Subject: Motor-driven linear slide, 330 mm travel

Hello,

We supply machine builders with motion modules, which they fit into dispensers, labellers and small pick-and-place machines. We need a complete motor-driven linear slide, about 500 a year, ready to bolt in. It lies flat.

It must move 15 kg over 330 mm at 700 mm/s, and reach that speed within 100 mm. The load is centred on the carriage, with its centre of mass up to 50 mm above the mounting face. It should return to a position, from the same side, within 0.2 mm. During set-up people jog it into the end stops at 100 mm/s fully loaded, and that must do no harm. At work the machine's own controls limit the travel. The air is dry but dusty.

The whole module may be 630 mm long, 200 mm wide and 80 mm high, and weigh 4 kg. Load plates are often larger than the carriage, so nothing may stand above the mounting face.

Fixed interfaces:
- Frame: M5 threads in two groups of four, 52 mm along by 57 mm across, group centres 265 mm apart.
- Load plate: M5 screws in two rows 73 mm apart, at 22.5 and 89 mm centres along the travel.
- Motor: NEMA 23 stepper with 8 mm shaft (47.14 mm hole square, 38.1 mm pilot), run from our 24 V, 3 A drivers. Some customers fit a stronger one, so the drive must bear 3 N m.
- Accessories: four M4 threads on a 31 mm square, on a side face at the end away from the motor.

We aim to pay €320 each, motor included. You are a machining shop with your own mills and lathes; we can fund €8,000 of tooling in all, and one fitter should build each unit at a bench.

Please send us your proposal.

Regards,
Purchasing, motion modules

The designer's answer:

**What the brief comes down to**

The moving mass is 15 kg plus about 0.6 kg of carriage; with the turning parts I count 16 kg. Reaching 700 mm/s in 100 mm takes 0.7² / (2 × 0.1) = 2.5 m/s², or 39 N plus friction. The load sits high, so starting and stopping also tip the carriage.

**1. A belt, because of the speed**

A screw with 10 mm lead would have to turn at 4,200 rpm, where a stepper has little torque left. A toothed belt on a 25-tooth, 3 mm pitch pulley moves 75 mm a turn, so 700 mm/s is 560 rpm.

The pitch radius is 75 / 2π = 11.94 mm. I choose a motor with 1.2 N m holding torque and expect 0.8 N m running, which gives 100 N and about 65 N. With an estimated 10 N of friction, (65 − 10) / 16 = 3.4 m/s², and full speed comes after 0.7² / 6.8 = 72 mm.

- 40 teeth would leave 42 N at the same torque and need about 120 mm.
- 20 teeth would put the tooth grooves 7.9 mm from the axis, while the keyway's corners reach 8.5 mm.

**2. Rollers on two shafts set in the rail**

A profiled ball rail would carry the load easily, but it adds a costly bought guide and a long machined seat. Plain plastic bearings rub with about 0.2 × 153 N = 31 N, and the run-up grows to about 115 mm. Four grooved track rollers on two 6 mm hardened shafts roll freely and cost little.

The rollers stand 56 mm apart along the rail and 60 mm across. Each carries 38 N of weight. Speeding up adds 15 kg × 3.4 m/s² × 70 mm / 56 mm / 2 = 32 N.

Two axles are fixed. The other two are eccentric by 0.4 mm and press the rollers on the shafts without play. A key from above sets them, so the carriage needs no matched parts.

**3. One extrusion as frame, guide seat and belt duct**

The 6063 rail is 45 × 44 mm and 465 mm long. It holds both shafts, the nut slots, the screw ports and the belt. The upper run lies in an open channel, 1.25 mm below the rail's top; the lower run returns through the hollow. Two ledges there guide the belt's end when it is threaded.

The lips over the shafts are extruded 0.9 mm open and rolled shut, so no screws are needed along the shafts. The shafts stand 4 mm out of each end and dowel the end blocks. One dowel seat is a slot, to absorb the extrusion's scatter.

**4. The motor beside the block, directly on the pulley shaft**

A second belt could fold the motor back along the rail, but it adds two pulleys and another tension to set. Direct drive gives 45 + 22.5 + 55 + 56 = 178.5 mm of width, which fits. It also has no gear backlash.

The pulley axis is 28.5 mm beyond the rail's end. That is half the 57 mm bracket, so the bracket stays out of the carriage's way. The 10 mm feet put the axis 40 mm high, with the bracket's top at 68.5 mm and the carriage's at 70 mm. Large load plates pass over.

The single-disc coupling accepts only about 0.02 mm of offset. The bracket's spigot therefore sits in a recess bored in one set-up with the bearing seats. It also holds that side's bearing.

**5. A drive meant to bear 3 N m**

- The 10 mm C45 stub sees 16 × 3,000 / (π × 10³) = 15 MPa, against about 150 MPa in reversed shear. At the keyway the belt's 559 + 308 = 867 N bends the 13 mm shaft with 867 × 30.8 / 4 / (π × 13³ / 32) = 31 MPa, or 93 MPa with a notch factor of 3, against about 250 MPa in reversed bending.
- The key's flank in the aluminium pulley sees 3,000 / 6.5 / (1.5 × 10) = 31 MPa; 6061-T6 yields at about 240 MPa.
- The coupling is rated 6 N m.
- The belt pull is 3 / 0.01194 = 251 N, and each belt end is held by six teeth.

I set the belt to about 130 N. With the standard motor's 100 N, the slack run then stays taut anywhere along the travel.

**6. Tension from both carriage ends**

The belt is open, with 360 teeth. Each end is clamped to a block that a set screw pushes inward by up to 3 mm; two M4 screws lock it from above. A plate closes each bay flush, so the bumpers meet one face.

**7. Ends that can be bumped**

A pair of 8 × 7.5 mm TPU bumpers has a stiffness of about 40 MPa × 100 mm² / 7.5 mm = 530 N/mm. At 100 mm/s the energy is 0.08 J and the load's inertia gives about 290 N, or 400 N with the motor still pushing. Tipping then puts about 210 N on the worst roller, which is why the axles are alloy steel.

**8. Dust**

Oiled felts wipe the shafts ahead of the rollers. The bearings and rollers must be ordered sealed (2RS), which the parts list doesn't specify yet; covers close the pulley rooms.

**Making**

- Rail: extruded, sawn, ends milled, ports tapped, anodised. Its die is the main tool.
- Blocks, carriage, bracket, feet, covers, caps, stop plates and tension blocks: 6061 milled from bar or plate, then anodised. At 500 a year, casting tools for them would not fit the tooling money. Inner corners get cutter radii. The clamp plates are milled too, but left bare.
- Pulleys: cut from toothed bar, bored and broached.
- Pulley shafts, axles and spacers: turned. The fixed axles come from hexagon bar, so their heads need no milling.
- Bumpers: moulded in a small tool that parts along the axis, which frees the barbs.
- Felts: die-cut. Their holders: laser-cut from acetal sheet.
- Bought: guide shaft bar, rollers, 6001 bearings, belt, coupling, motor, plug, keys, washers, nuts and screws.

**Assembly and service**

The fixed axles, and all screws except those of motor and coupling, take medium thread locker.

1. Roll the shafts into the rail; fit slot nuts and feet.
2. Build the carriage with rollers and felts, roll it on, then set and lock the eccentrics.
3. Fit blocks and bumpers. Fit the far caps, slide in the complete pulley spindles, and close the near sides with the third cap and the motor bracket.
4. Thread the belt, clamp its ends, slide the clamps into the carriage and fit the stop plates. Tension, lock, check tracking, fit the covers.
5. Fit coupling and motor. Clamp the coupling through the bracket's window first, so that it centres the motor; tighten the motor screws last.

The motor's four leads end in a keyed plug. A change to a like motor leaves the belt untouched; for a stronger one the belt must first be set tighter, as given under 3 N m.

**Check against the brief**

One test, given under 3 N m, holds up release of every slide, because customers fit stronger motors themselves and must be given a proven belt setting.

- Travel: met. There are 465 − 2 × 7.5 − 105 = 345 mm from bumper to bumper, which leaves 7.5 mm before each bumper at work. A 450 mm rail would have nothing to spare, and limits set inside the bumpers would shorten the working stroke.
- 15 kg with its centre 50 mm up: to be tested. The worst roller sees 38 + 32 = 70 N along its axle at full acceleration.
- 700 mm/s within 100 mm: to be tested. 72 mm is calculated, but it rests on the torque at 560 rpm from 24 V.
- Return within 0.2 mm: to be tested. A full step is 0.375 mm, so finer positions need a microstepping driver.
- Size: met with the standard motor, 583 × 178.5 × 70 mm. The motor leads loop about 15 mm past the end. A stronger motor longer than 77 mm would exceed the 200 mm width. Most of 3 N m are longer, so the buyer must say whether 200 mm holds for them; if so, the motor has to lie lengthwise beside the rail, on a right-angle gearbox, as a second belt would not save enough width.
- Mass: estimated 3.5 kg, to be weighed.
- Nothing above the mounting face: met, by 1.5 mm at the bracket.
- Frame (52 × 57 mm, 265 mm apart), load plate (73 mm by 22.5 and 89 mm), motor (47.14 and 38.1 mm) and accessory (31 mm) patterns: met.
- 3 N m: shaft, key and coupling met by calculation; belt, bearings and tensioners to be tested. At 130 N the belt's slack run can go loose under 251 N. For such a motor I therefore have it set to 280 N, give or take a tenth, with a belt gauge, so that it never starts below 0.9 × 280 = 252 N. The tight run can then reach 308 + 251 = 559 N, and all three are to be tested at that. The instructions with each slide give both settings.
- Jogging into the stops: to be tested. The 400 N is for the standard motor; one of 3 N m pushes with 251 N and raises it to about 640 N.
- Dust: to be tested. The upper belt run lies open to it.
- Tooling and bench time: not costed.
- €320: not costed. Rollers instead of a ball rail, direct drive and a single extrusion serve it.

Weak spots still open: a full-speed crash with 15 kg gives about 2 kN and over 1 kN on a roller, so the machine's limits must prevent it, and rollers and axles need checking after one. The limits can't help once the stop button cuts the supply: 3.9 J against 10 N of friction is up to 390 mm of coasting. The buyer must say whether the controls can brake the slide first; if not, the ends need shock absorbers. There is no brake or encoder. Stood upright, the slide would lift 5 kg only slowly, with almost no force to spare, and would drop it without power.

design.py (build123d, millimetres) builds the pieces and their assembly, and ends with product, the parts list, where each made piece names the folder of its shop programs. Its other words: bodies: what moves as one, the first standing still; joins: how the copies of a body hold; joints: a tree, each at 0 in the pose drawn; stops: copies that meet at the end of a range; couples: gears, screws, belts and cables; cables: drawn only; order: each copy with the way it comes from, and how far; show: about six seconds of the product at work; in_place: wound, tied or threaded where it sits; carries: the load of its use; yearly: how many are made in a year; spec: the ratings, loads, sizes and flows of such a product; drives: what moves each axis; tools: tool points with their payload. Part 1 of 2:

FILE: design.py
"""Belt-driven linear slide: 45 mm rail, 330 mm travel, NEMA 23 stepper."""
import math

from build123d import *


# Metric screws: pitch, clearance hole, hexagon socket, heads
PITCH = {3: 0.5, 4: 0.7, 5: 0.8}
CLEAR = {3: 3.4, 4: 4.5, 5: 5.5}
SOCKET = {3: 2.5, 4: 3, 5: 4}
CAP_HEAD = {3: 5.5, 4: 7, 5: 8.5}
SINK = {3: 6.72, 4: 8.96}  # ISO 10642 heads
LEAD_IN = 0.5
EDGE = 0.3

# Feet
FOOT_L, FOOT_W, FOOT_T, FOOT_R = 66, 71, 10, 5
FOOT_X = (-143, 122)
FOOT_HOLES = (52, 57)
FOOT_BORE_D, FOOT_BORE_DEPTH = 10, 6

# Rail; heights count from its underside
RAIL_L, RAIL_W, RAIL_H, RAIL_WALL = 465, 45, 44, 2
SHOULDER_H, STEP_H, STEP_Y, TOWER_Y = 31.3, 32.7, 20, 18
CHANNEL_W, CHANNEL_MOUTH, CHANNEL_FLOOR = 25, 24, 33
RIB_COUNT, RIB_PITCH, RIB_MIDDLE, RIB_R, RIB_DEPTH = 10, 1.5, 16, 1.2, 0.15
SIDE_SLOT_H = 27
SIDE_SLOT = (3.2, 1.3, 5.8, 2.7)  # mouth, lip, width, depth: takes M3 nuts
BASE_SLOT_Y = 11
BASE_SLOT = (5.4, 2, 8.4, 4.6)  # takes DIN 557 M5 square nuts
UPPER_PORT, LOWER_PORT = (6.5, 29), (10, 10)  # M4 screw ports
PORT_BOSS_R, PORT_SLIT, PORT_THREAD = 3.7, 1.9, 11
TROUGH_GAP, TROUGH_FLOOR, TROUGH_TOP = 7, 14.7, 20  # ledges and fences that lead the belt's end through the hollow
GUIDE_D, GUIDE_Y, GUIDE_H = 6, 17, 39.5
LIP_ROOT, LIP_OPEN = 15, 0.9  # the lip over each shaft is extruded so far open at its tip
GUIDE_GRIP = 0.03  # of the lip, once it is rolled shut
GUIDE_PROUD = 4  # the shaft ends dowel the blocks
GUIDE_L = RAIL_L + 2 * GUIDE_PROUD

# End blocks; x counts from the rail's end
BLOCK_L, BLOCK_H, BLOCK_WALL = 51, 52.5, 8
AXIS_IN, AXIS_H = 28.5, 30
ROOM_W, ROOM_H, ROOM_R = 21, 31, 5.5  # pulley room
PASSAGE_W, PASSAGE_H, PASSAGE_R, PASSAGE_PITCH = 19, 7, 2.2, 23  # level with the room's floor and roof at the belt's edges
PASSAGE_DEPTH, PASSAGE_FLARE = BLOCK_WALL + 0.5, 1.5
FACE_SQUARE, FACE_THREAD = 31, 8.7  # NEMA 17 hole square
NOTCH_L, NOTCH_W, NOTCH_DEPTH, NOTCH_R = 7, 6, 4, 1.6  # lets DIN 562 M3 square nuts into the side slot
TIE_BORE_D, TIE_BORE_DEPTH = 7.5, 4.5
DOWEL_D, DOWEL_DEPTH, DOWEL_SLOT = 6.1, 4.5, 0.8  # a hole and a slot, for the extrusion's scatter
BEARING_BORE, BEARING_D, BEARING_W = 12, 28, 8  # 6001
CAP_D, CAP_T, CAP_HOLE, CAP_PLAY, CAP_BEVEL = 35, 3, 22, 0.1, 1
CAP_SCREW_R, CAP_SCREW_ANGLES, CAP_THREAD = 17.25, (90, 200, 340), 11.2
PRY_D, PRY_R = 4, 18.5
DIMPLES, DIMPLE_D, DIMPLE_R, DIMPLE_DEPTH, DIMPLE_FROM = 3, 3, 14.3, 0.3, 30
BUMPER_D, BUMPER_L, BUMPER_Y, BUMPER_H = 8, 7.5, 17.5, 48.2  # 95 Shore A: a pair stops 15 kg from 700 mm/s within 4 mm
STEM_HOLE, STEM_D, STEM_L = 4, 4.1, 5
BARBS, BARB_D, BARB_PITCH, BARB_LAND = 2, 4.5, 2, 0.5

# End covers
COVER_SEAT, COVER_RIM, COVER_T = 3.5, 4.5, 8
COVER_SCREWS, COVER_THREAD = (34, 40), 7.5
RELIEF, RELIEF_R = 10.5, 4.2
BADGE_L, BADGE_W, BADGE_DEPTH = 26, 7, 0.6

# Belt drive: HTD 3M, 75 mm a turn
BELT_PITCH, BELT_W, BELT_BACK = 3, 15, 1.2
TOOTH_H, TOOTH_ROOT, TOOTH_TIP = 1.1, 1.9, 0.9
TEETH, PULLEY_D, PULLEY_W = 25, 23.1, 17
GROOVE_R, GROOVE_DEPTH, GROOVE_MOUTH = 0.92, 1.25, 2.15
LEAD = TEETH * BELT_PITCH
SEAT_D, SEAT_PLAY = 13, 0.02
KEY_W, KEY_L, KEY_IN_SHAFT, KEY_IN_HUB = 4, 14, 2.5, 1.8  # DIN 6885 A, one size down to leave wall under the teeth
KEY_FLOOR = SEAT_D / 2 - KEY_IN_SHAFT
JOURNAL_D = BEARING_BORE + 0.01  # k6
FLANGE_D, FLANGE_T, SPACER_HUB_D, SPACER_BORE = 27, 1.2, 16, 13.05
END_FLOAT = 0.2  # the caps cannot pinch the bearings
BEARING_OUT = (RAIL_W - END_FLOAT) / 2 - CAP_T
BEARING_IN = BEARING_OUT - BEARING_W
SPACER_T = BEARING_IN - PULLEY_W / 2
SHAFT_END, STUB_D, STUB_END = 20, 10, 48

# Carriage; heights count from the underside of its skirts
CAR_L, CAR_W, CAR_H, CAR_R, CAR_EDGE = 105, 90, 28, 5, 0.5
CAR_X, CAR_Z = -42, 42  # here the clamps' grooves meet the belt's teeth
BAND_W, BAND_DEPTH = 41, 1.5
FLUTE_Y, FLUTE_DEPTH = (12, 13.5, 15), 0.3
MOUNT_X, MOUNT_Y, MOUNT_THREAD = (11.25, 44.5), 36.5, 10
TUNNEL_W, TUNNEL_H = 42, 13
ROLLER_X, ROLLER_Y = 28, 30
WELL_D, WELL_H = 25, 15  # roller wells
ROLLER_BORE, ROLLER_D, ROLLER_W, RING_D, RING_W = 6, 22, 10, 10, 11  # SG66
PRELOAD = 0.04
COLLAR_D, COLLAR_T = 11.5, 2  # roller spacer
NUT_BORE_D, NUT_BORE_DEPTH, AXLE_SINK = 13, 7.5, 1
AXLE_AF, AXLE_HEAD, AXLE_PLAY, AXLE_JOURNAL, AXLE_L = 8, 2, 0.02, 9.8, 25.5
AXLE_D = ROLLER_BORE - AXLE_PLAY
AXLE_NECK_D, AXLE_NECK_L, AXLE_HOLE = 3.9, 1.6, 5.2
ECCENTRIC, ECCENTRIC_HEAD_D, ECCENTRIC_JOURNAL, ECCENTRIC_THREAD = 0.4, 9, 10.5, 8.3
SHANK_SEAT = 5  # H7
SHANK_D = SHANK_SEAT - AXLE_PLAY  # its M5 6g thread runs out in it
ADJUST_AF, ADJUST_DEPTH, ADJUST_PILOT = 2.5, 3, 4  # hexagon socket in the eccentric axle's upper end
WIPER_X, WIPER_T, WIPER_H = 46.2, 8, 10
WIPER_TIP, WIPER_BACK, WIPER_SQUEEZE = 18.6, 26, 0.3  # about 3 N on each felt
WIPER_SLOT_W, WIPER_SLOT_END, WIPER_SLOT_R = 8.6, 38, 3.2
HOLDER_LIP, HOLDER_FOOT, HOLDER_END, HOLDER_SCREW_Y, HOLDER_THREAD = 2, 7, 34.7, 31.2, 6

# Stop plates: they close the tensioner bays, flush with the carriage's ends, so that the bumpers meet one flat face
STOP_W, STOP_T, STOP_UNDER, STOP_H, STOP_R, STOP_PLAY = 35, 4, 12.8, 19, 1.3, 0.15
CREST_W, CREST_H = 19.4, 21.7
NOSE_L, NOSE_W, NOSE_UNDER, NOSE_H = 3, 20, 11.2, 15.5
STOP_SCREW_Y, STOP_SCREW_H, STOP_THREAD = 7, 19, 7.5  # thread depth
BOSS_L, BOSS_UNDER = 3, 16.7  # lengthens the tension screw's thread

# Belt tensioners; x counts from the carriage's middle
TAKE_UP = 3  # at each end: together, one tooth and the belt's stretch
LOCK_X, LOCK_Y, LOCK_SLOT_W, LOCK_SEAT, LOCK_THREAD = 45, 13, 7.6, 23, 7.6  # thread depth
TENSION_FROM, TENSION_TO, TENSION_UNDER, TENSION_DECK = 28.5, 48.3, 12.8, 16.2
TENSION_PLAY, TENSION_LEAD, TENSION_SCREW_L = 0.25, 1.5, 8
LUG_W, LUG_R, LOCK_LUG_X, LOCK_LUG_H, PUSH_LUG_X, PUSH_LUG_H = 6.4, 1, 41.7, 19, 39.5, 21.5
TENSION_W = 2 * LOCK_Y + LUG_W
BAY_X, BAY_H, BAY_R, BAY_GROOVE_X = 22.5, 16.5, 3.4, 32.5
BAY_W, BAY_GROOVE_W = TENSION_W + 2 * TENSION_PLAY, LUG_W + 2 * TENSION_PLAY
BAY_GROOVES = ((-LOCK_Y, LOCK_LUG_H), (0, CREST_H + STOP_PLAY), (LOCK_Y, LOCK_LUG_H))
CLAMP_X, CLAMP_SCREW_Y, CLAMP_TEETH, CLAMP_W, CLAMP_T = 37.5, 9.2, 6, 23.4, 7.4
CLAMP_L, CLAMP_REBATE, CLAMP_SQUEEZE = CLAMP_TEETH * BELT_PITCH, 1.5, 0.15
CHEEK_GAP, TOE_H = BELT_W + 0.4, 1.5
CHEEKS_W = 21  # they run clear between the rims of the rail's channel; the clamp screws pass in open gaps

# Motor bracket; z counts from the block's side
BRACKET_W, BRACKET_L = 57, 55
BACK_T, BACK_H, FRONT_T, WEB_T, WEB_H = 8, 44, 6.5, 4.5, 36
BRACKET_CORNER = 1.5
WEB_BLEND = 1.5
WINDOW_R = 3.2
BACK_HOLE, ACCESS_D, BACK_SEAT = 22, 8, 4.5
SPIGOT_D, SPIGOT_H = CAP_D - 0.01, CAP_T - 0.1  # h6, in the recess that is bored with the bearing seats; it is that side's bearing cap
NEMA_SQUARE, PILOT_D, PILOT_H, PILOT_PLAY = 47.14, 38.1, 1.6, 0.04  # NEMA 23

# Motor and coupling
MOTOR_W, MOTOR_L, MOTOR_FLANGE, MOTOR_FLAT = 56.4, 56, 5, 18.6
STACK_FROM, STACK_TO, STACK_INSET = 10, 42, 0.2
MOTOR_SHAFT_D, MOTOR_SHAFT_L, REAR_HOLE = 8, 21, 10
ROTOR_D, YOKE_D, POLES, POLE_W, END_ROOM = 30, 46, 8, 5, 4
MOTOR_BEARING_D, MOTOR_BEARING_W = 19, 6
TIES, TIE_D, TIE_HEAD_D, TIE_HEAD_H = (32.6, 52.4), 2.5, 4.4, 3
OUTLET_BACK, OUTLET_PROUD = 50, 1.5
LEAD_D, LEAD_PITCH = 1.4, 1.8
COUPLING_D, COUPLING_L, COUPLING_FROM, HUB_L = 32, 32, 35, 14.7
HUB_SCREW = (-10, 4.5, 4.8)
WASHER_BORE, WASHER_D, WASHER_T = 4.1, 7.6, 0.9  # DIN 127 B M4
PLUG_SIZE, PLUG_PITCH = (16, 13, 7.5), 3.96

# Places in the product
PULLEY_X = RAIL_L / 2 + AXIS_IN
AXIS_Z = FOOT_T + AXIS_H
GUIDE_Z = FOOT_T + GUIDE_H
BELT_LAND_Z = AXIS_Z + PULLEY_D / 2
GRIP_H = BELT_LAND_Z + BELT_BACK - CLAMP_SQUEEZE - CAR_Z
CHEEK_H = BELT_LAND_Z - CLAMP_REBATE - CAR_Z
MOTOR_OUT = RAIL_W / 2 + BRACKET_L
STROKE = RAIL_L - 2 * BUMPER_L - CAR_L
TRAVEL = (-STROKE / 2 - CAR_X, STROKE / 2 - CAR_X)
PLUG_AT = (PULLEY_X + 8, -62, 0)

UP = (Align.CENTER, Align.CENTER, Align.MIN)
DOWN = (Align.CENTER, Align.CENTER, Align.MAX)
SIDES = (-1, 1)


def grid(dx, dy):
    """The four corners of a centred rectangle."""
    return [(i * dx / 2, j * dy / 2) for j in SIDES for i in SIDES]


def polar(r, angle):
    return r * math.cos(math.radians(angle)), r * math.sin(math.radians(angle))


def drilled(d, depth):
    """Depth of the core hole under a blind thread."""
    return depth + 3 * PITCH[d]


def blind(d, depth):
    """A flat-bottomed hole at the current locations."""
    Cylinder(d / 2, depth, align=DOWN, mode=Mode.SUBTRACT)


def tapped(d, depth):
    """A blind tapped hole at the current locations."""
    blind(d, depth)
    blind(d - PITCH[d], drilled(d, depth))


def lead_in(d, size=LEAD_IN):
    """The chamfered mouth of a bore at the current locations."""
    Cone(d / 2, d / 2 + size, size, align=DOWN, mode=Mode.SUBTRACT)


def outline(corners):
    """A face from corners (x, y) or (x, y, radius)."""
    points = [c[:2] for c in corners]
    if sum(a[0] * b[1] - a[1] * b[0] for a, b in zip(points, points[1:] + points[:1])) < 0:
        points.reverse()
    with BuildSketch() as sketch:
        Polygon(*points, align=None)
        for x, y, radius in (c for c in corners if len(c) == 3):
            fillet(sketch.vertices().sort_by_distance((x, y, 0))[0], radius)
    return sketch.sketch


def both_halves(half):
    """Corners of a symmetric outline from those of its right half."""
    return half + [(-c[0], *c[1:]) for c in reversed(half)]


def turned(corners):
    """The half section (radius, z) of a round piece, ready to revolve about Z."""
    return Plane.XZ * outline(corners)


def tee_slot(mouth, lip, width, depth):
    """A nut slot that opens at y = 0 and goes in along +y."""
    return outline(both_halves([(mouth / 2 + EDGE, 0), (mouth / 2, EDGE), (mouth / 2, lip, 0.3), (width / 2, lip, 0.4), (width / 2, lip + depth, 0.4)]))


def rail_section():
    side, inner = RAIL_W / 2, RAIL_W / 2 - RAIL_WALL
    skin = outline(both_halves([
        (side, 0, 1), (side, SHOULDER_H, 0.8), (STEP_Y, SHOULDER_H, 0.4), (STEP_Y, STEP_H, 0.6), (TOWER_Y, STEP_H, 0.5),
        (TOWER_Y, RAIL_H - 0.5, 0.5), (LIP_ROOT, RAIL_H), (CHANNEL_MOUTH / 2, RAIL_H, 0.6), (CHANNEL_MOUTH / 2, RAIL_H - 1.2, 0.4),
        (CHANNEL_W / 2, RAIL_H - 1.7, 0.4), (CHANNEL_W / 2, CHANNEL_FLOOR, 0.5)]))
    box, roof = BASE_SLOT[2] / 2 + RAIL_WALL, BASE_SLOT[1] + BASE_SLOT[3] + RAIL_WALL
    back, sill = inner - SIDE_SLOT[1] - SIDE_SLOT[3], SIDE_SLOT_H - SIDE_SLOT[2] / 2 - RAIL_WALL
    web = CHANNEL_FLOOR - RAIL_WALL
    hollow = outline(both_halves([  # the belt's return passage
        (BASE_SLOT_Y - box, RAIL_WALL, 1), (BASE_SLOT_Y - box, roof, 1), (BASE_SLOT_Y + box, roof, 1), (BASE_SLOT_Y + box, RAIL_WALL, 1),
        (inner, RAIL_WALL, 1), (inner, sill, 1), (back, sill, 1), (back, web - 2, 1), (back - 2, web, 1)]))
    fence, leg, tip = LOWER_PORT[0] + PORT_SLIT / 2, TROUGH_GAP / 2 + 2.5, 0.45 * RAIL_WALL
    ledge = [(leg, roof - 0.5), (leg, TROUGH_FLOOR - RAIL_WALL, 0.5), (TROUGH_GAP / 2, TROUGH_FLOOR - RAIL_WALL, tip), (TROUGH_GAP / 2, TROUGH_FLOOR, tip),
             (fence, TROUGH_FLOOR), (fence, TROUGH_TOP, tip), (fence + RAIL_WALL, TROUGH_TOP, tip), (fence + RAIL_WALL, roof - 0.5)]
    trough = [outline([(s * y, *rest) for y, *rest in ledge]) for s in SIDES]
    base_slot, side_slot = tee_slot(*BASE_SLOT), tee_slot(*SIDE_SLOT)
    with BuildSketch() as section:
        add(skin)
        add(hollow, mode=Mode.SUBTRACT)
        add(trough)
        for s in SIDES:
            for (y, z), opens in ((UPPER_PORT, Align.MAX), (LOWER_PORT, Align.MIN)):
                with Locations((s * y, z)):
                    Circle(PORT_BOSS_R)
                    Circle((4 - PITCH[4]) / 2, mode=Mode.SUBTRACT)
                    Rectangle(PORT_SLIT, PORT_BOSS_R + 2, align=(Align.CENTER, opens), mode=Mode.SUBTRACT)
            with Locations((s * BASE_SLOT_Y, 0)):
                add(base_slot, mode=Mode.SUBTRACT)
            with Locations((s * side, SIDE_SLOT_H)):
                add(side_slot, rotation=90 * s, mode=Mode.SUBTRACT)
            with Locations((s * GUIDE_Y, GUIDE_H)):
                Circle((GUIDE_D - GUIDE_GRIP) / 2, mode=Mode.SUBTRACT)
            with Locations((s * (side + RIB_R - RIB_DEPTH), RIB_MIDDLE)), GridLocations(0, RIB_PITCH, 1, RIB_COUNT):
                Circle(RIB_R, mode=Mode.SUBTRACT)
    return section.sketch


def tapped_rail(profile):
    section = Plane.YZ * profile
    with BuildPart() as rail:
        extrude(section, RAIL_L / 2, both=True)
        for end in SIDES:
            face = Plane((end * RAIL_L / 2, 0, 0), x_dir=(0, end, 0), z_dir=(end, 0, 0))
            with Locations(face), Locations(*[(s * y, z) for s in SIDES for y, z in (UPPER_PORT, LOWER_PORT)]):
                blind(4, PORT_THREAD)
    return rail.part


def make_rail():
    """As it is once its lips are rolled shut on the guide shafts."""
    return tapped_rail(rail_section())


def make_guide_shaft():
    with BuildPart() as shaft:
        Cylinder(GUIDE_D / 2, GUIDE_L)
        chamfer(shaft.edges().filter_by(GeomType.CIRCLE), LEAD_IN)
    return shaft.part


def make_foot():
    with BuildPart() as foot:
        with BuildSketch():
            RectangleRounded(FOOT_L, FOOT_W, FOOT_R)
        extrude(amount=FOOT_T)
        chamfer(foot.edges().group_by(Axis.Z)[-1], LEAD_IN)
        with Locations(Plane.XY.offset(FOOT_T)), GridLocations(*FOOT_HOLES, 2, 2):
            CounterBoreHole(CLEAR[5] / 2, FOOT_BORE_D / 2, FOOT_BORE_DEPTH)
            lead_in(FOOT_BORE_D)
        with Locations(-Plane.XY), GridLocations(0, 2 * BASE_SLOT_Y, 1, 2):
            CounterBoreHole(CLEAR[5] / 2, FOOT_BORE_D / 2, FOOT_BORE_DEPTH)
    return foot.part


def block_side(s):
    """A side face of the end block, centred on the pulley axis, y up."""
    return Plane((AXIS_IN, s * RAIL_W / 2, AXIS_H), x_dir=(-s, 0, 0), z_dir=(0, s, 0))


def make_end_block():
    inner_end = Plane((0, 0, 0), x_dir=(0, -1, 0), z_dir=(-1, 0, 0))
    outer_end = Plane.YZ.offset(BLOCK_L)
    with BuildPart() as block:
        Box(BLOCK_L, RAIL_W, BLOCK_H, align=(Align.MIN, Align.CENTER, Align.MIN))
        chamfer(block.edges().filter_by(Plane.XZ), EDGE)
        with BuildSketch(outer_end), Locations((0, AXIS_H)):
            RectangleRounded(ROOM_W, ROOM_H, ROOM_R)
        extrude(amount=BLOCK_WALL - BLOCK_L, mode=Mode.SUBTRACT)
        with BuildSketch(Plane.YZ), Locations((0, AXIS_H)), GridLocations(0, PASSAGE_PITCH, 1, 2):
            RectangleRounded(PASSAGE_W, PASSAGE_H, PASSAGE_R)
        extrude(amount=PASSAGE_DEPTH, mode=Mode.SUBTRACT)
        mouths = block.faces().sort_by(Axis.X)[0].inner_wires().sort_by(Axis.Z)
        chamfer(mouths[0].edges(), PASSAGE_FLARE)  # catches the belt's end as it leaves the rail
        with Locations(block_side(-1)):
            Hole(BEARING_D / 2)  # H7, both seats in one pass, with this side's recess
        for s in SIDES:
            with Locations(block_side(s)):
                blind(CAP_D, CAP_T)
                with Locations((0, 0, -CAP_T)):
                    lead_in(BEARING_D, EDGE)
                with GridLocations(FACE_SQUARE, FACE_SQUARE, 2, 2):
                    tapped(4, FACE_THREAD)
                with Locations(*[polar(CAP_SCREW_R, a) for a in CAP_SCREW_ANGLES]):
                    tapped(4, CAP_THREAD)
                    lead_in(4, (SINK[4] - 4) / 2)
            with BuildSketch(block_side(s)), Locations((s * AXIS_IN, SIDE_SLOT_H - AXIS_H)):
                RectangleRounded(2 * NOTCH_L, NOTCH_W, NOTCH_R)
            extrude(amount=-NOTCH_DEPTH, mode=Mode.SUBTRACT)
            with Locations(inner_end):
                with Locations((s * BUMPER_Y, BUMPER_H)):
                    blind(STEM_HOLE, STEM_L + 1)
                    lead_in(STEM_HOLE, EDGE)
                with Locations((s * UPPER_PORT[0], UPPER_PORT[1])):
                    Hole(CLEAR[4] / 2, BLOCK_WALL)
            with Locations(outer_end), Locations((s * LOWER_PORT[0], LOWER_PORT[1])):
                CounterBoreHole(CLEAR[4] / 2, TIE_BORE_D / 2, TIE_BORE_DEPTH)
        with Locations(outer_end), Locations((0, BLOCK_H / 2)), GridLocations(*COVER_SCREWS, 2, 2):
            tapped(4, COVER_THREAD)
        with BuildSketch(inner_end):
            with Locations((-GUIDE_Y, GUIDE_H)):
                Circle(DOWEL_D / 2)
            with Locations((GUIDE_Y, GUIDE_H)):
                SlotCenterToCenter(DOWEL_SLOT, DOWEL_D)
        extrude(amount=-DOWEL_DEPTH, mode=Mode.SUBTRACT)
        chamfer(block.edges(Select.LAST).group_by(Axis.X)[0], EDGE)
    return block.part


def make_end_cover():
    with BuildPart() as cover:
        with BuildSketch(Plane.YZ):
            with BuildLine():
                Polyline((-BLOCK_H / 2, COVER_RIM), (-BLOCK_H / 2, 0), (BLOCK_H / 2, 0), (BLOCK_H / 2, COVER_RIM))
                ThreePointArc((BLOCK_H / 2, COVER_RIM), (0, COVER_T), (-BLOCK_H / 2, COVER_RIM))
            make_face()
        extrude(amount=RAIL_W / 2, both=True)
        chamfer(cover.edges().group_by(Axis.Z)[0], EDGE)
        with BuildSketch(Plane.XY.offset(COVER_SEAT)), GridLocations(RAIL_W, BLOCK_H, 2, 2):
            RectangleRounded(2 * RELIEF, 2 * RELIEF, RELIEF_R)
        extrude(amount=COVER_T, mode=Mode.SUBTRACT)
        with BuildSketch(Plane.XY.offset(COVER_T - BADGE_DEPTH)):
            SlotOverall(BADGE_L, BADGE_W)
        extrude(amount=COVER_T, mode=Mode.SUBTRACT)
        with GridLocations(*COVER_SCREWS, 2, 2):
            Hole(CLEAR[4] / 2)
    return cover.part


def make_bearing_cap():
    """Three countersunk heads stand on its rim: they clamp it and keep it from turning."""
    with BuildPart() as cap:
        Cylinder((CAP_D - CAP_PLAY) / 2, CAP_T, align=DOWN)
        chamfer(cap.edges().filter_by(GeomType.CIRCLE), EDGE)
        CounterSinkHole(CAP_HOLE / 2, CAP_HOLE / 2 + CAP_BEVEL, counter_sink_angle=90)
        with Locations(*[polar(CAP_SCREW_R, a) for a in CAP_SCREW_ANGLES]):
            CounterSinkHole(CLEAR[4] / 2, SINK[4] / 2, counter_sink_angle=90)
        with Locations((0, -PRY_R)):
            Hole(PRY_D / 2)
        with PolarLocations(DIMPLE_R, DIMPLES, start_angle=DIMPLE_FROM):
            blind(DIMPLE_D, DIMPLE_DEPTH)
    return cap.part


def make_bumper():
    draft = BUMPER_L * math.tan(math.radians(1.5))
    barb = [(STEM_D / 2, 0), (BARB_D / 2, BARB_PITCH - EDGE - BARB_LAND), (BARB_D / 2, BARB_PITCH - EDGE)]
    stem = [(r, z + k * BARB_PITCH - STEM_L) for k in range(BARBS) for r, z in barb] + [(STEM_D / 2, BARBS * BARB_PITCH - STEM_L), (STEM_D / 2, 0)]
    section = turned([(0, -STEM_L), *stem, (BUMPER_D / 2, 0), (BUMPER_D / 2 - draft, BUMPER_L, 1.8), (0, BUMPER_L)])
    with BuildPart() as bumper:
        revolve(section, Axis.Z)
    return bumper.part


def pulley_section():
    """Round HTD 3M grooves."""
    centre = PULLEY_D / 2 - GROOVE_DEPTH + GROOVE_R
    flank = polar(GROOVE_R, 110)
    with BuildSketch() as groove:
        with BuildLine():
            ThreePointArc((centre + flank[0], flank[1]), (centre - GROOVE_R, 0), (centre + flank[0], -flank[1]))
            Polyline((centre + flank[0], -flank[1]), (PULLEY_D / 2, -GROOVE_MOUTH / 2), (PULLEY_D / 2 + 0.2, 0),
                     (PULLEY_D / 2, GROOVE_MOUTH / 2), (centre + flank[0], flank[1]))
        make_face()
    with BuildSketch() as section:
        Circle(PULLEY_D / 2)
        with PolarLocations(0, TEETH, start_angle=90):
            add(groove.sketch, mode=Mode.SUBTRACT)
    return section.sketch


def make_pulley():
    section = pulley_section()
    with BuildPart() as pulley:
        extrude(section, PULLEY_W / 2, both=True)
        Hole(SEAT_D / 2)
        with Locations(Plane.XY.offset(PULLEY_W / 2), (-Plane.XY).offset(PULLEY_W / 2)):
            lead_in(SEAT_D, EDGE)
        Box(SEAT_D / 2 + KEY_IN_HUB, KEY_W, PULLEY_W, align=(Align.MIN, Align.CENTER, Align.CENTER), mode=Mode.SUBTRACT)
    return pulley.part


def make_pulley_spacer():
    """Its flange guides the belt; its hub bears on the inner ring only."""
    bore = SPACER_BORE / 2
    section = turned([(bore + EDGE, 0), (FLANGE_D / 2 - EDGE, 0), (FLANGE_D / 2, EDGE), (FLANGE_D / 2, FLANGE_T), (SPACER_HUB_D / 2, FLANGE_T, 0.5),
                      (SPACER_HUB_D / 2, SPACER_T), (bore + EDGE, SPACER_T), (bore, SPACER_T - EDGE), (bore, EDGE)])
    with BuildPart() as spacer:
        revolve(section, Axis.Z)
    return spacer.part


def shaft_corners(stub):
    """Half section of a pulley shaft: two journals, the pulley's seat between them, and the motor stub if it has one."""
    journal, seat, shoulder = JOURNAL_D / 2, (SEAT_D - SEAT_PLAY) / 2, BEARING_IN - 0.5
    far = [(0, -SHAFT_END), (journal - LEAD_IN, -SHAFT_END), (journal, LEAD_IN - SHAFT_END), (journal, -shoulder), (seat, 1 - shoulder)]
    near = [(r, -z) for r, z in reversed(far)]
    if stub:
        near[-1:] = [(STUB_D / 2, SHAFT_END + LEAD_IN), (STUB_D / 2, STUB_END - LEAD_IN), (STUB_D / 2 - LEAD_IN, STUB_END), (0, STUB_END)]
    return far + near


def pulley_shaft(stub):
    section = turned(shaft_corners(stub))
    with BuildPart() as shaft:
        revolve(section, Axis.Z)
        with BuildSketch(Plane.YZ.offset(KEY_FLOOR)):
            SlotOverall(KEY_L, KEY_W, rotation=90)
        extrude(amount=KEY_W, mode=Mode.SUBTRACT)
    return shaft.part


def make_drive_shaft():
    return pulley_shaft(stub=True)


def make_idler_shaft():
    return pulley_shaft(stub=False)


def stop_section(play=0, under=STOP_UNDER, chin=()):
    """A stop plate seen from the carriage's end; with play, its seat."""
    side, crest = STOP_W / 2 + play, CREST_W / 2 + play
    return outline(both_halves([*chin, (side, under), (side, STOP_H + play, STOP_R + play), (crest, STOP_H + play, STOP_R - play),
                                (crest, CREST_H + play, STOP_R + play)]))


def carriage_end(s):
    """An end face of the carriage, y up from its underside."""
    return Plane((s * CAR_L / 2, 0, 0), x_dir=(0, s, 0), z_dir=(s, 0, 0))


def make_carriage():
    floor = CAR_H - BAND_DEPTH
    stop_seats = [carriage_end(s) * stop_section(STOP_PLAY) for s in SIDES]
    band = Plane.YZ * outline(both_halves([(BAND_W / 2 - BAND_DEPTH, floor), (BAND_W / 2, CAR_H)]))
    with BuildPart() as carriage:
        with BuildSketch():
            RectangleRounded(CAR_L, CAR_W, CAR_R)
        extrude(amount=CAR_H)
        chamfer(carriage.edges().filter_by(Plane.XY), CAR_EDGE)

        # Top: sunk band with flutes and badge recess, load holes
        extrude(band, CAR_L, both=True, mode=Mode.SUBTRACT)
        with BuildSketch(Plane.YZ), Locations(*[(s * y, floor) for s in SIDES for y in FLUTE_Y]):
            RegularPolygon(FLUTE_DEPTH, 4)
        extrude(amount=CAR_L, both=True, mode=Mode.SUBTRACT)
        with BuildSketch(Plane.XY.offset(floor)):
            SlotOverall(BADGE_L, BADGE_W)
        extrude(amount=-BADGE_DEPTH, mode=Mode.SUBTRACT)
        for x in MOUNT_X:
            with Locations((0, 0, CAR_H)), GridLocations(2 * x, 2 * MOUNT_Y, 2, 2):
                tapped(5, MOUNT_THREAD)

        # Underside: rail tunnel, roller wells, wiper slots and tensioner bays
        with BuildSketch():
            Rectangle(CAR_L, TUNNEL_W)
            Rectangle(2 * ROLLER_X + WELL_D, 2 * ROLLER_Y)
            with GridLocations(0, 2 * ROLLER_Y, 1, 2):
                SlotCenterToCenter(2 * ROLLER_X, WELL_D)
            with GridLocations(2 * WIPER_X, 0, 2, 1):
                RectangleRounded(WIPER_SLOT_W, 2 * WIPER_SLOT_END, WIPER_SLOT_R)
        extrude(amount=TUNNEL_H, mode=Mode.SUBTRACT)
        with BuildSketch(), GridLocations(2 * ROLLER_X, 2 * ROLLER_Y, 2, 2):
            Circle(WELL_D / 2)
        extrude(amount=WELL_H, mode=Mode.SUBTRACT)
        with BuildSketch(), GridLocations(CAR_L, 0, 2, 1):
            RectangleRounded(CAR_L - 2 * BAY_X, BAY_W, BAY_R)
        extrude(amount=BAY_H, mode=Mode.SUBTRACT)
        for y, height in BAY_GROOVES:
            with BuildSketch(), Locations((0, y)), GridLocations(CAR_L, 0, 2, 1):
                SlotOverall(CAR_L - 2 * BAY_GROOVE_X, BAY_GROOVE_W)
            extrude(amount=height, mode=Mode.SUBTRACT)
        with Locations(-Plane.XY.offset(TUNNEL_H)), GridLocations(2 * WIPER_X, 2 * HOLDER_SCREW_Y, 2, 2):
            tapped(3, HOLDER_THREAD)

        # Fixed axles on the near side, eccentric axles on the far side
        with Locations((0, -ROLLER_Y, CAR_H)), GridLocations(2 * ROLLER_X, 0, 2, 1):
            CounterSinkHole(5 / 2, 5 / 2 + AXLE_SINK, counter_sink_angle=90)
        with Locations((0, ROLLER_Y, CAR_H)), GridLocations(2 * ROLLER_X, 0, 2, 1):
            CounterBoreHole(SHANK_SEAT / 2, NUT_BORE_D / 2, NUT_BORE_DEPTH)
        with Locations(Location((0, ROLLER_Y, WELL_H), (180, 0, 0))), GridLocations(2 * ROLLER_X, 0, 2, 1):
            lead_in(SHANK_SEAT, EDGE)

        # Slots for the tensioners' lock screws, seats and threads for the stop plates
        for width, z in ((LOCK_SLOT_W, LOCK_SEAT), (CLEAR[4], LOCK_LUG_H)):
            with BuildSketch(Plane.XY.offset(z)), GridLocations(2 * LOCK_X - TAKE_UP, 2 * LOCK_Y, 2, 2):
                SlotCenterToCenter(TAKE_UP, width)
            extrude(amount=CAR_H, mode=Mode.SUBTRACT)
        for s, seat in zip(SIDES, stop_seats):
            extrude(seat, STOP_T, dir=(-s, 0, 0), mode=Mode.SUBTRACT)
            with Locations(carriage_end(s)), Locations((0, STOP_SCREW_H, -STOP_T)), GridLocations(2 * STOP_SCREW_Y, 0, 2, 1):
                tapped(3, STOP_THREAD)
    return carriage.part


def axle_corners():
    """Half section of the axle's shank, from under its head: journal, thread relief, M5."""
    neck, thread = AXLE_JOURNAL + AXLE_NECK_L, 5 / 2
    return [(AXLE_D / 2, 0), (AXLE_D / 2, AXLE_JOURNAL - EDGE), (AXLE_D / 2 - EDGE, AXLE_JOURNAL), (AXLE_NECK_D / 2, AXLE_JOURNAL),
            (AXLE_NECK_D / 2, neck), (thread, neck), (thread, AXLE_L - LEAD_IN), (thread - LEAD_IN, AXLE_L)]


def make_roller_axle():
    shank = turned([(0, 0), *axle_corners(), (0, AXLE_L)])
    with BuildPart() as axle:
        with BuildSketch():
            RegularPolygon(AXLE_AF / 2, 6, major_radius=False)
        extrude(amount=-AXLE_HEAD)
        revolve(shank, Axis.Z)
    return axle.part


def make_eccentric_axle():
    """One piece, set from above: a key in its socket turns it, and holds it while the lock nut clamps roller, spacer and carriage."""
    with BuildPart() as axle:
        Cylinder(SHANK_D / 2, AXLE_L, align=UP)
        chamfer(axle.edges().sort_by(Axis.Z)[-1], LEAD_IN)
        with Locations((ECCENTRIC, 0)):
            Cylinder(AXLE_D / 2, ECCENTRIC_JOURNAL, align=UP)
            Cylinder(ECCENTRIC_HEAD_D / 2, AXLE_HEAD, align=DOWN)
        with Locations((0, 0, AXLE_L)):
            blind(ADJUST_AF, ADJUST_PILOT)
        with BuildSketch(Plane.XY.offset(AXLE_L)):
            RegularPolygon(ADJUST_AF / 2, 6, major_radius=False)
        extrude(amount=-ADJUST_DEPTH, mode=Mode.SUBTRACT)
    return axle.part


def make_roller_spacer():
    with BuildPart() as spacer:
        Cylinder(COLLAR_D / 2, COLLAR_T, align=DOWN)
        Hole(AXLE_HOLE / 2)
    return spacer.part


def stop_plate_section():
    return stop_section(chin=[(NOSE_W / 2, NOSE_UNDER), (NOSE_W / 2, STOP_UNDER, STOP_R)])


def make_stop_plate():
    """Its origin lies on its face, at the height of the carriage's underside; z points along the rail."""
    section = stop_plate_section()
    with BuildPart() as plate:
        extrude(section, STOP_T, dir=(0, 0, -1))
        with Locations((0, (NOSE_UNDER + NOSE_H) / 2)):
            Box(NOSE_W, NOSE_H - NOSE_UNDER, NOSE_L, align=UP)
        with BuildSketch(Plane.XY.offset(-STOP_T)), Locations((0, (BOSS_UNDER + CREST_H) / 2)):
            Rectangle(LUG_W, CREST_H - BOSS_UNDER)
        extrude(amount=-BOSS_L)
        chamfer(plate.edges().group_by(Axis.Z)[0], LEAD_IN)  # the boss's lead-in
        with Locations((0, STOP_SCREW_H)):
            Hole(3 / 2)  # tension screw
            with GridLocations(2 * STOP_SCREW_Y, 0, 2, 1):
                Hole(CLEAR[3] / 2)
    return plate.part


def deck_corners():
    """The tension block in plan, from the clamp screws; its tail is bevelled to find the bay."""
    tail, face, half = TENSION_FROM - CLAMP_X, TENSION_TO - CLAMP_X, TENSION_W / 2
    side = [(tail, half - TENSION_LEAD), (tail + TENSION_LEAD, half), (face, half)]
    return side + [(x, -y) for x, y in reversed(side)]


def tension_lugs():
    """From x, to x, y and height: one lug for each lock screw, and one that the tension screw pushes."""
    lock = [(LOCK_LUG_X - CLAMP_X, TENSION_TO - CLAMP_X, s * LOCK_Y, LOCK_LUG_H) for s in SIDES]
    return lock + [(PUSH_LUG_X - CLAMP_X, CAR_L / 2 - TENSION_SCREW_L - CLAMP_X, 0, PUSH_LUG_H)]


def make_tension_block():
    """Two cheeks guide the belt and seat on the clamp plate, which sets the squeeze; their toes take the plate's pull.
    Its origin lies under the clamp screws, at the height of the carriage's underside."""
    tail, face = TENSION_FROM - CLAMP_X, TENSION_TO - CLAMP_X
    deck = Plane.XY.offset(TENSION_UNDER) * outline(deck_corners())
    with BuildPart() as block:
        extrude(deck, TENSION_DECK - TENSION_UNDER, dir=(0, 0, 1))
        for start, end, y, height in tension_lugs():
            with BuildSketch(Plane.XY.offset(TENSION_DECK)), Locations(((start + end) / 2, y)):
                RectangleRounded(end - start, LUG_W, LUG_R)
            extrude(amount=height - TENSION_DECK)
        for start, under in ((tail, CHEEK_H), (CLAMP_L / 2, CHEEK_H - TOE_H)):  # cheeks, toes
            with Locations((start, 0, under)):
                Box(face - start, CHEEKS_W, TENSION_UNDER - under, align=(Align.MIN, Align.CENTER, Align.MIN))
        Box(2 * face, CHEEK_GAP, GRIP_H, align=UP, mode=Mode.SUBTRACT)
        with Locations((0, 0, TENSION_DECK)), GridLocations(0, 2 * CLAMP_SCREW_Y, 1, 2):
            CounterSinkHole(CLEAR[3] / 2, SINK[3] / 2, counter_sink_angle=90)
        with Locations((LOCK_X - CLAMP_X, 0, LOCK_LUG_H)), GridLocations(0, 2 * LOCK_Y, 1, 2):
            tapped(4, LOCK_THREAD)
    return block.part


def make_clamp_plate():
    """Its toothed rib goes between the tension block's cheeks."""
    with BuildPart() as plate:
        Box(CLAMP_L, CLAMP_W, CLAMP_T, align=DOWN)
        with BuildSketch(Plane.XZ), GridLocations(BELT_PITCH, 0, CLAMP_TEETH, 1):
            SlotOverall(2 * GROOVE_DEPTH, 2, rotation=90)
        extrude(amount=CLAMP_W, both=True, mode=Mode.SUBTRACT)
        with GridLocations(0, CLAMP_W, 1, 2):  # seats for the cheeks
            Box(CLAMP_L, CLAMP_W - BELT_W, CLAMP_REBATE, align=DOWN, mode=Mode.SUBTRACT)
        with GridLocations(0, 2 * CLAMP_SCREW_Y, 1, 2):
            Hole(3 / 2)
    return plate.part


def make_wiper():
    """Oiled felt. Its origin is the top of its back; x points away from the rail."""
    with BuildPart() as wiper:
        with BuildSketch():
            Rectangle(WIPER_BACK - WIPER_TIP, WIPER_H, align=Align.MAX)
            with Locations((GUIDE_Y - WIPER_BACK - WIPER_SQUEEZE, GUIDE_Z - CAR_Z - TUNNEL_H)):
                Circle(GUIDE_D / 2, mode=Mode.SUBTRACT)
        extrude(amount=WIPER_T / 2, both=True)
    return wiper.part


def holder_corners():
    """A foot for the screw, a back that presses the felt on the shaft, and a lip under the felt."""
    tip, end, low = TUNNEL_W / 2 - WIPER_BACK, HOLDER_END - WIPER_BACK, -WIPER_H - HOLDER_LIP
    return [(0, 0), (0, -WIPER_H), (tip, -WIPER_H), (tip, low), (HOLDER_LIP, low), (HOLDER_LIP, -HOLDER_FOOT), (end, -HOLDER_FOOT), (end, 0)]


def make_wiper_holder():
    section = outline(holder_corners())
    with BuildPart() as holder:
        extrude(section, WIPER_T / 2, both=True)
        with Locations(Plane.XZ), Locations((HOLDER_SCREW_Y - WIPER_BACK, 0)):
            Hole(CLEAR[3] / 2)
    return holder.part


def make_motor_bracket():
    front = BRACKET_L - FRONT_T
    with BuildPart() as bracket:
        for z, height, thickness in ((0, BACK_H, BACK_T), (front, BRACKET_W, FRONT_T)):
            with BuildSketch(Plane.XY.offset(z)):
                RectangleRounded(BRACKET_W, height, BRACKET_CORNER)
            extrude(amount=thickness)
        with BuildSketch(Plane.YZ), Locations((0, (BACK_T + front) / 2)):  # webs, blended into the flanges
            Rectangle(WEB_H + 2 * WEB_BLEND, front - BACK_T)
            with GridLocations(WEB_H + BRACKET_W, 0, 2, 1):
                RectangleRounded(BRACKET_W, front - BACK_T, WEB_BLEND, mode=Mode.SUBTRACT)
        extrude(amount=BRACKET_W / 2, both=True)
        with BuildSketch(Plane.XZ), Locations((0, (BACK_T + front) / 2)):
            RectangleRounded(BRACKET_W - 2 * WEB_T, front - BACK_T, WINDOW_R)
        extrude(amount=BRACKET_W / 2, both=True, mode=Mode.SUBTRACT)
        Cylinder(SPIGOT_D / 2, SPIGOT_H, align=DOWN)
        chamfer(bracket.edges().sort_by(Axis.Z)[0], LEAD_IN)
        Hole(BACK_HOLE / 2)
        with Locations((0, 0, BRACKET_L)):
            blind(PILOT_D, FRONT_T)  # NEMA 23 pilot, H7
            lead_in(PILOT_D)
            with GridLocations(NEMA_SQUARE, NEMA_SQUARE, 2, 2):
                blind(4, FRONT_T)
            with GridLocations(FACE_SQUARE, FACE_SQUARE, 2, 2):  # screws and driver pass through the motor flange
                CounterBoreHole(CLEAR[4] / 2, ACCESS_D / 2, BRACKET_L - BACK_SEAT)
    return bracket.part


# Bought parts

def make_belt():
    span, land = 2 * PULLEY_X, PULLEY_D / 2
    count, wrap = round(span / BELT_PITCH), [k * 360 / TEETH for k in range(TEETH // 2 + 1)]
    teeth = [(-PULLEY_X + k * BELT_PITCH, 90) for k in range(1, count)] + [(PULLEY_X, 90 - a) for a in wrap]
    teeth += [(PULLEY_X - (k + 0.5) * BELT_PITCH, 270) for k in range(count)] + [(-PULLEY_X, 90 + a) for a in reversed(wrap)]
    flank = [(land, TOOTH_ROOT / 2), (land - TOOTH_H, TOOTH_TIP / 2)]
    tooth = flank + [(r, -t) for r, t in reversed(flank)]
    inside = [Vector(x, 0) + Vector(corner).rotate(Axis.Z, angle) for x, angle in teeth for corner in tooth]
    with BuildPart() as belt:
        with BuildSketch() as back:
            SlotCenterToCenter(span, 2 * (land + BELT_BACK))
        extrude(Face(back.wire(), [Wire.make_polygon(inside)]).moved(Pos(0, 0, -BELT_W / 2)), BELT_W, dir=(0, 0, 1), clean=False)
    return belt.part


def make_ring(bore, outside, width):
    with BuildPart() as ring:
        Cylinder(outside / 2, width, align=UP)
        Hole(bore / 2)
    return ring.part


def make_roller():
    with BuildPart() as roller:
        Cylinder(ROLLER_D / 2, ROLLER_W)
        chamfer(roller.edges().filter_by(GeomType.CIRCLE), EDGE)
        Hole(RING_D / 2 + 0.02)
        Torus(ROLLER_Y - GUIDE_Y + PRELOAD, GUIDE_D / 2, mode=Mode.SUBTRACT)
    return roller.part


def motor_section(width=MOTOR_W):
    with BuildSketch() as section:
        Rectangle(width, width)
        with GridLocations(MOTOR_W, MOTOR_W, 2, 2):
            RectangleRounded(MOTOR_W - 2 * MOTOR_FLAT, MOTOR_W - 2 * MOTOR_FLAT, 5, mode=Mode.SUBTRACT)
        fillet([v for v in section.vertices() if max(abs(v.X), abs(v.Y)) > width / 2 - 0.01], 1)
    return section.sketch


def make_motor_front():
    section = Plane.XY.offset(MOTOR_FLANGE) * motor_section()
    with BuildPart() as bell:
        with BuildSketch():
            RectangleRounded(MOTOR_W, MOTOR_W, 2)
        extrude(amount=MOTOR_FLANGE)
        extrude(section, STACK_FROM - MOTOR_FLANGE)
        Cylinder((PILOT_D - PILOT_PLAY) / 2, PILOT_H, align=DOWN)
        chamfer(bell.edges().sort_by(Axis.Z)[0], EDGE)
        with GridLocations(NEMA_SQUARE, NEMA_SQUARE, 2, 2):
            Hole(5.2 / 2)
        with Locations(-Plane.XY), GridLocations(*TIES, 2, 2):
            CounterBoreHole(TIE_D / 2, TIE_HEAD_D / 2 + 0.6, TIE_HEAD_H)
        with Locations((0, 0, STACK_FROM)):
            blind(YOKE_D, END_ROOM)
            CounterBoreHole(MOTOR_SHAFT_D / 2 + 0.5, MOTOR_BEARING_D / 2, END_ROOM + MOTOR_BEARING_W)
    return bell.part


def make_motor_stator():
    section = motor_section(MOTOR_W - 2 * STACK_INSET)
    with BuildPart() as stator:
        with BuildSketch(Plane.XY.offset(STACK_FROM)):
            add(section)
            Circle(YOKE_D / 2, mode=Mode.SUBTRACT)
            with PolarLocations(YOKE_D / 2 - 3, POLES):
                Rectangle(8, POLE_W)
            with PolarLocations(ROTOR_D / 2, POLES):  # pole shoes
                Rectangle(4, 2 * POLE_W)
            Circle(ROTOR_D / 2 + 0.15, mode=Mode.SUBTRACT)
            with GridLocations(*TIES, 2, 2):
                Circle(TIE_D / 2, mode=Mode.SUBTRACT)
        extrude(amount=STACK_TO - STACK_FROM)
        with Locations((0, 0, (STACK_FROM + STACK_TO) / 2)), PolarLocations((ROTOR_D + YOKE_D) / 4 + 0.5, POLES):
            Box(4.5, POLE_W + 6, STACK_TO - STACK_FROM + 6)  # windings
    return stator.part


def make_motor_rear():
    section = Plane.XY.offset(STACK_TO) * motor_section()
    with BuildPart() as bell:
        extrude(section, MOTOR_L - STACK_TO)
        chamfer(bell.faces().sort_by(Axis.Z)[-1].outer_wire().edges(), 0.4)
        with GridLocations(*TIES, 2, 2):
            Hole(TIE_D / 2)
        with Locations(-Plane.XY.offset(STACK_TO)):
            blind(YOKE_D, END_ROOM)
            CounterBoreHole(REAR_HOLE / 2, MOTOR_BEARING_D / 2, END_ROOM + MOTOR_BEARING_W)
        with BuildSketch(Plane.YZ.offset(MOTOR_W / 2)), Locations((0, OUTLET_BACK)):
            RectangleRounded(6, 5 * LEAD_PITCH, 1.5)  # the leads' grommet
        extrude(amount=OUTLET_PROUD)
    return bell.part


def make_motor_rotor():
    """Shaft with two cups round a magnet."""
    shaft, cup, middle = MOTOR_SHAFT_D / 2, ROTOR_D / 2, (STACK_FROM + STACK_TO) / 2
    front, rear = STACK_FROM - END_ROOM, STACK_TO + END_ROOM
    section = turned([(0, -MOTOR_SHAFT_L), (shaft - LEAD_IN, -MOTOR_SHAFT_L), (shaft, LEAD_IN - MOTOR_SHAFT_L), (shaft, front), (shaft + 1, front),
                      (shaft + 1, STACK_FROM), (cup, STACK_FROM), (cup, middle - 1.5), (cup - 2, middle - 1.5), (cup - 2, middle + 1.5),
                      (cup, middle + 1.5), (cup, STACK_TO), (shaft + 1, STACK_TO), (shaft + 1, rear), (shaft, rear), (shaft, MOTOR_L - 3), (0, MOTOR_L - 3)])
    with BuildPart() as rotor:
        revolve(section, Axis.Z)
    return rotor.part


def make_motor_tie():
    with BuildPart() as tie:
        Cylinder(TIE_D / 2, MOTOR_L - TIE_HEAD_H - 1, align=UP)
        Cylinder(TIE_HEAD_D / 2, TIE_HEAD_H - 0.4, align=DOWN)
    return tie.part


def make_coupling_hub(bore):
    x, seat, z = HUB_SCREW
    with BuildPart() as hub:
        Cylinder(COUPLING_D / 2, HUB_L, align=UP)
        Hole(bore / 2)
        chamfer(hub.edges().filter_by(GeomType.CIRCLE), LEAD_IN)
        Box(COUPLING_D, 1, 2 * z + 0.8, align=(Align.MAX, Align.CENTER, Align.MIN), mode=Mode.SUBTRACT)  # clamp slit
        with Locations((0, 0, 2 * z)):  # cross slit that frees the jaw
            Box(COUPLING_D, COUPLING_D, 0.8, align=(Align.CENTER, Align.MIN, Align.MIN), mode=Mode.SUBTRACT)
        with Locations(Location(HUB_SCREW, (-90, 0, 0))):
            Hole(4 / 2)
            blind(CLEAR[4], seat)
            Cylinder(CAP_HEAD[4] / 2 + 0.2, COUPLING_D / 2, align=UP, mode=Mode.SUBTRACT)
    return hub.part


def make_coupling_disc():
    gap = COUPLING_L - 2 * HUB_L
    with BuildPart() as disc:
        Cylinder(COUPLING_D / 2 - 0.2, gap / 2)
        Hole(STUB_D / 2 + 1)
        for start, side in ((45, UP), (135, DOWN)):  # two bolts to each hub
            with PolarLocations(COUPLING_D / 2 - 4, 2, start_angle=start):
                Cylinder(3, gap / 2, align=side)
    return disc.part


def make_plug():
    width, length, height = PLUG_SIZE
    with BuildPart() as plug:
        Box(width, length, height, align=UP)
        with Locations((0, 0, height)):  # latch and key
            Box(width / 3, length - 3, 1.5, align=UP)
        with Locations((0, length / 2, height / 2)), GridLocations(PLUG_PITCH, 0, 4, 1):
            Box(2, length, 2, mode=Mode.SUBTRACT)
    return plug.part


def screw(corners, flats, top, socket):
    """A screw from its half section, with a hexagon socket in its top."""
    section = turned(corners)
    with BuildPart() as part:
        revolve(section, Axis.Z)
        with BuildSketch(Plane.XY.offset(top)):
            RegularPolygon(flats / 2, 6, major_radius=False)
        extrude(amount=-socket, mode=Mode.SUBTRACT)
    return part.part


def screw_tip(d, length):
    return [(0, -length), (0.38 * d, -length), (d / 2, 0.12 * d - length)]


def make_cap_screw(d, length, head=None):
    head, r = head or d, CAP_HEAD[d] / 2
    return screw([*screw_tip(d, length), (d / 2, 0), (r, 0), (r, head - d / 10), (r - d / 10, head), (0, head)], SOCKET[d], head, 0.55 * head)


def make_sunk_screw(d, length):
    return screw([*screw_tip(d, length), (d / 2, (d - SINK[d]) / 2), (SINK[d] / 2, 0), (0, 0)], SOCKET[d] - 0.5, 0, 0.44 * d)


def make_set_screw(d, length):
    return screw([*screw_tip(d, length), (d / 2, 0), (0, 0)], d / 2, 0, 2 * d / 3)


def make_key():
    with BuildPart() as key:
        with BuildSketch(Plane.YZ):
            SlotOverall(KEY_L, KEY_W, rotation=90)
        extrude(amount=KEY_W)
    return key.part


def make_spring_washer():
    """Split, and pressed flat by its screw."""
    with BuildPart() as washer:
        Cylinder(WASHER_D / 2, WASHER_T, align=UP)
        Hole(WASHER_BORE / 2)
        Box(WASHER_D, 0.4, WASHER_T, align=(Align.MIN, Align.CENTER, Align.MIN), mode=Mode.SUBTRACT)
    return washer.part


def make_lock_nut():
    with BuildPart() as nut:
        with BuildSketch():
            RegularPolygon(8 / 2, 6, major_radius=False)
        extrude(amount=4.7)
        Cylinder(7.5 / 2, 6.2, align=UP)
        fillet(nut.edges().sort_by(Axis.Z)[-1], 0.6)
        Hole(5 / 2)
    return nut.part


def make_square_nut():
    with BuildPart() as nut:
        Box(8, 8, 4, align=UP)
        chamfer(nut.edges().filter_by(Plane.XY), EDGE)
        Hole(5 / 2)
    return nut.part

def on_axis(end, out=0):
    """On the drive (1) or idler (-1) axis, so far toward the motor's side; z points that way, y up."""
    return Location((end * PULLEY_X, -out, AXIS_Z), (90, 0, 0))


if __name__ == "__main__":
    flip, about, along_x, upward = Rot(180, 0, 0), Rot(0, 180, 0), Rot(0, 90, 0), Rot(-90, 0, 0)
    blocks = [Rot(0, 0, a) * Pos(RAIL_L / 2, 0, FOOT_T) for a in (0, 180)]
    covers = [b * Plane.YZ.offset(BLOCK_L).location * Pos(0, BLOCK_H / 2) for b in blocks]
    axes = [on_axis(1), on_axis(-1)]
    halves = [a * turn for a in axes for turn in (Pos(), about)]
    car = Pos(CAR_X, 0, CAR_Z)
    car_ends = [car, car * Rot(0, 0, 180)]
    stop_faces = [e * carriage_end(1).location for e in car_ends]
    wells = [car * Pos(x, y, WELL_H) for x, y in grid(2 * ROLLER_X, 2 * ROLLER_Y)]
    axles = [w * Pos(0, 0, -COLLAR_T - RING_W) for w in wells]
    journals = axles[:2] + [a * Pos(ECCENTRIC, 0) for a in axles[2:]]
    wipers = [e * Pos(s * WIPER_X, WIPER_BACK, TUNNEL_H) * Plane.YZ.location for e in car_ends for s in SIDES]
    foot_screws = [Pos(x, s * BASE_SLOT_Y) for x in FOOT_X for s in SIDES]
    bracket, motor = on_axis(1, RAIL_W / 2), on_axis(1, MOTOR_OUT)
    motor_ears = [motor * Pos(x, y, MOTOR_FLANGE) for x, y in grid(NEMA_SQUARE, NEMA_SQUARE)]
    hubs = [on_axis(1, COUPLING_FROM), on_axis(1, COUPLING_FROM + COUPLING_L) * about]

    guide, foot, block, cover, cap, bumper = make_guide_shaft(), make_foot(), make_end_block(), make_end_cover(), make_bearing_cap(), make_bumper()
    pulley, pulley_spacer, key = make_pulley(), make_pulley_spacer(), make_key()
    inner_ring, outer_ring = make_ring(BEARING_BORE, 17.1, BEARING_W), make_ring(17.7, BEARING_D, BEARING_W)
    roller, roller_ring, axle = make_roller(), make_ring(ROLLER_BORE, RING_D, RING_W), make_roller_axle()
    roller_spacer, eccentric, lock_nut, stop_plate = make_roller_spacer(), make_eccentric_axle(), make_lock_nut(), make_stop_plate()
    tension_block, clamp_plate, wiper, holder = make_tension_block(), make_clamp_plate(), make_wiper(), make_wiper_holder()
    motor_bearing, motor_tie, square_nut = make_ring(MOTOR_SHAFT_D + 0.04, MOTOR_BEARING_D, MOTOR_BEARING_W), make_motor_tie(), make_square_nut()
    m3x10, m3x12, m5x10, set_m3 = make_cap_screw(3, 10), make_cap_screw(3, 12), make_cap_screw(5, 10), make_set_screw(3, TENSION_SCREW_L)
    m4x8, m4x12, m4x16, m4x55 = (make_cap_screw(4, length) for length in (8, 12, 16, 55))
    low_m4x10, sunk_m4x10, sunk_m3x14, washer = make_cap_screw(4, 10, head=2.8), make_sunk_screw(4, 10), make_sunk_screw(3, 14), make_spring_washer()

    assembly = Compound(children=[
        Pos(0, 0, FOOT_T) * make_rail(),  # Rail-1
        *[Pos(0, s * GUIDE_Y, GUIDE_Z) * along_x * guide for s in SIDES],  # Guide shaft
        *[Pos(x, 0) * foot for x in FOOT_X],  # Foot plate
        *[p * Pos(0, 0, FOOT_T + BASE_SLOT[1]) * square_nut for p in foot_screws],  # Slot nut
        *[p * Pos(0, 0, FOOT_BORE_DEPTH) * flip * m5x10 for p in foot_screws],  # Foot screw
        *[b * block for b in blocks],  # End block
        *[b * Pos(BLOCK_WALL, s * UPPER_PORT[0], UPPER_PORT[1]) * along_x * m4x16 for b in blocks for s in SIDES],  # Upper block screw
        *[b * Pos(BLOCK_L - TIE_BORE_DEPTH, s * LOWER_PORT[0], LOWER_PORT[1]) * along_x * m4x55 for b in blocks for s in SIDES],  # Lower block screw
        *[b * Pos(0, s * BUMPER_Y, BUMPER_H) * Rot(0, -90, 0) * bumper for b in blocks for s in SIDES],  # Bumper
        *[c * cover for c in covers],  # End cover
        *[c * Pos(x, y, COVER_SEAT) * m4x8 for c in covers for x, y in grid(*COVER_SCREWS)],  # Cover screw
        *[h * Pos(0, 0, RAIL_W / 2) * cap for h in halves[1:]],  # Bearing cap
        *[h * Pos(*polar(CAP_SCREW_R, a), RAIL_W / 2) * sunk_m4x10 for h in halves[1:] for a in CAP_SCREW_ANGLES],  # Cap screw
        *[h * Pos(0, 0, BEARING_IN) * outer_ring for h in halves],  # Bearing outer ring
        *[h * Pos(0, 0, BEARING_IN) * inner_ring for h in halves],  # Bearing inner ring
        axes[0] * make_drive_shaft(),  # Drive shaft-1
        axes[1] * make_idler_shaft(),  # Idler shaft-1
        *[a * pulley for a in axes],  # Pulley
        *[a * Pos(KEY_FLOOR, 0) * key for a in axes],  # Parallel key
        *[h * Pos(0, 0, PULLEY_W / 2) * pulley_spacer for h in halves],  # Pulley spacer
        on_axis(0) * make_belt(),  # Belt-1
        car * make_carriage(),  # Carriage-1
        *[p * roller_spacer for p in wells],  # Roller spacer
        *[p * axle for p in axles[:2]],  # Roller axle
        *[p * eccentric for p in axles[2:]],  # Eccentric axle
        *[p * roller_ring for p in journals],  # Roller inner ring
        *[p * Pos(0, 0, RING_W / 2) * roller for p in journals],  # Roller
        *[p * Pos(0, 0, CAR_H - NUT_BORE_DEPTH - WELL_H) * lock_nut for p in wells[2:]],  # Lock nut
        *[p * wiper for p in wipers],  # Wiper
        *[p * holder for p in wipers],  # Wiper holder
        *[e * Pos(s * WIPER_X, HOLDER_SCREW_Y, TUNNEL_H - HOLDER_FOOT) * flip * m3x12 for e in car_ends for s in SIDES],  # Holder screw
        *[e * Pos(CLAMP_X, 0) * tension_block for e in car_ends],  # Tension block
        *[e * Pos(CLAMP_X, 0, BELT_LAND_Z - CAR_Z) * clamp_plate for e in car_ends],  # Clamp plate
        *[e * Pos(CLAMP_X, s * CLAMP_SCREW_Y, TENSION_DECK) * sunk_m3x14 for e in car_ends for s in SIDES],  # Clamp screw
        *[f * stop_plate for f in stop_faces],  # Stop plate
        *[f * Pos(s * STOP_SCREW_Y, STOP_SCREW_H) * m3x10 for f in stop_faces for s in SIDES],  # Stop plate screw
        *[f * Pos(0, STOP_SCREW_H) * set_m3 for f in stop_faces],  # Tension screw
        *[e * Pos(LOCK_X, s * LOCK_Y, LOCK_SEAT) * low_m4x10 for e in car_ends for s in SIDES],  # Lock screw
        bracket * make_motor_bracket(),  # Motor bracket-1
        *[bracket * Pos(x, y, BACK_SEAT) * m4x12 for x, y in grid(FACE_SQUARE, FACE_SQUARE)],  # Bracket screw
        hubs[0] * make_coupling_hub(STUB_D),  # Coupling output hub-1
        hubs[1] * make_coupling_hub(MOTOR_SHAFT_D),  # Coupling input hub-1
        on_axis(1, COUPLING_FROM + COUPLING_L / 2) * make_coupling_disc(),  # Coupling disc-1
        *[h * Pos(*HUB_SCREW) * upward * m4x12 for h in hubs],  # Coupling screw
        motor * make_motor_front(),  # Motor front bell-1
        motor * make_motor_stator(),  # Motor stator-1
        motor * make_motor_rear(),  # Motor rear bell-1
        motor * make_motor_rotor(),  # Motor rotor-1
        *[motor * Pos(0, 0, z) * motor_bearing for z in (STACK_FROM - END_ROOM - MOTOR_BEARING_W, STACK_TO + END_ROOM)],  # Motor bearing
        *[motor * Pos(x, y, TIE_HEAD_H) * motor_tie for x, y in grid(*TIES)],  # Motor tie
        *[p * washer for p in motor_ears],  # Spring washer
        *[p * Pos(0, 0, WASHER_T) * m4x12 for p in motor_ears],  # Motor screw
        Pos(*PLUG_AT) * make_plug(),  # Plug-1
    ])
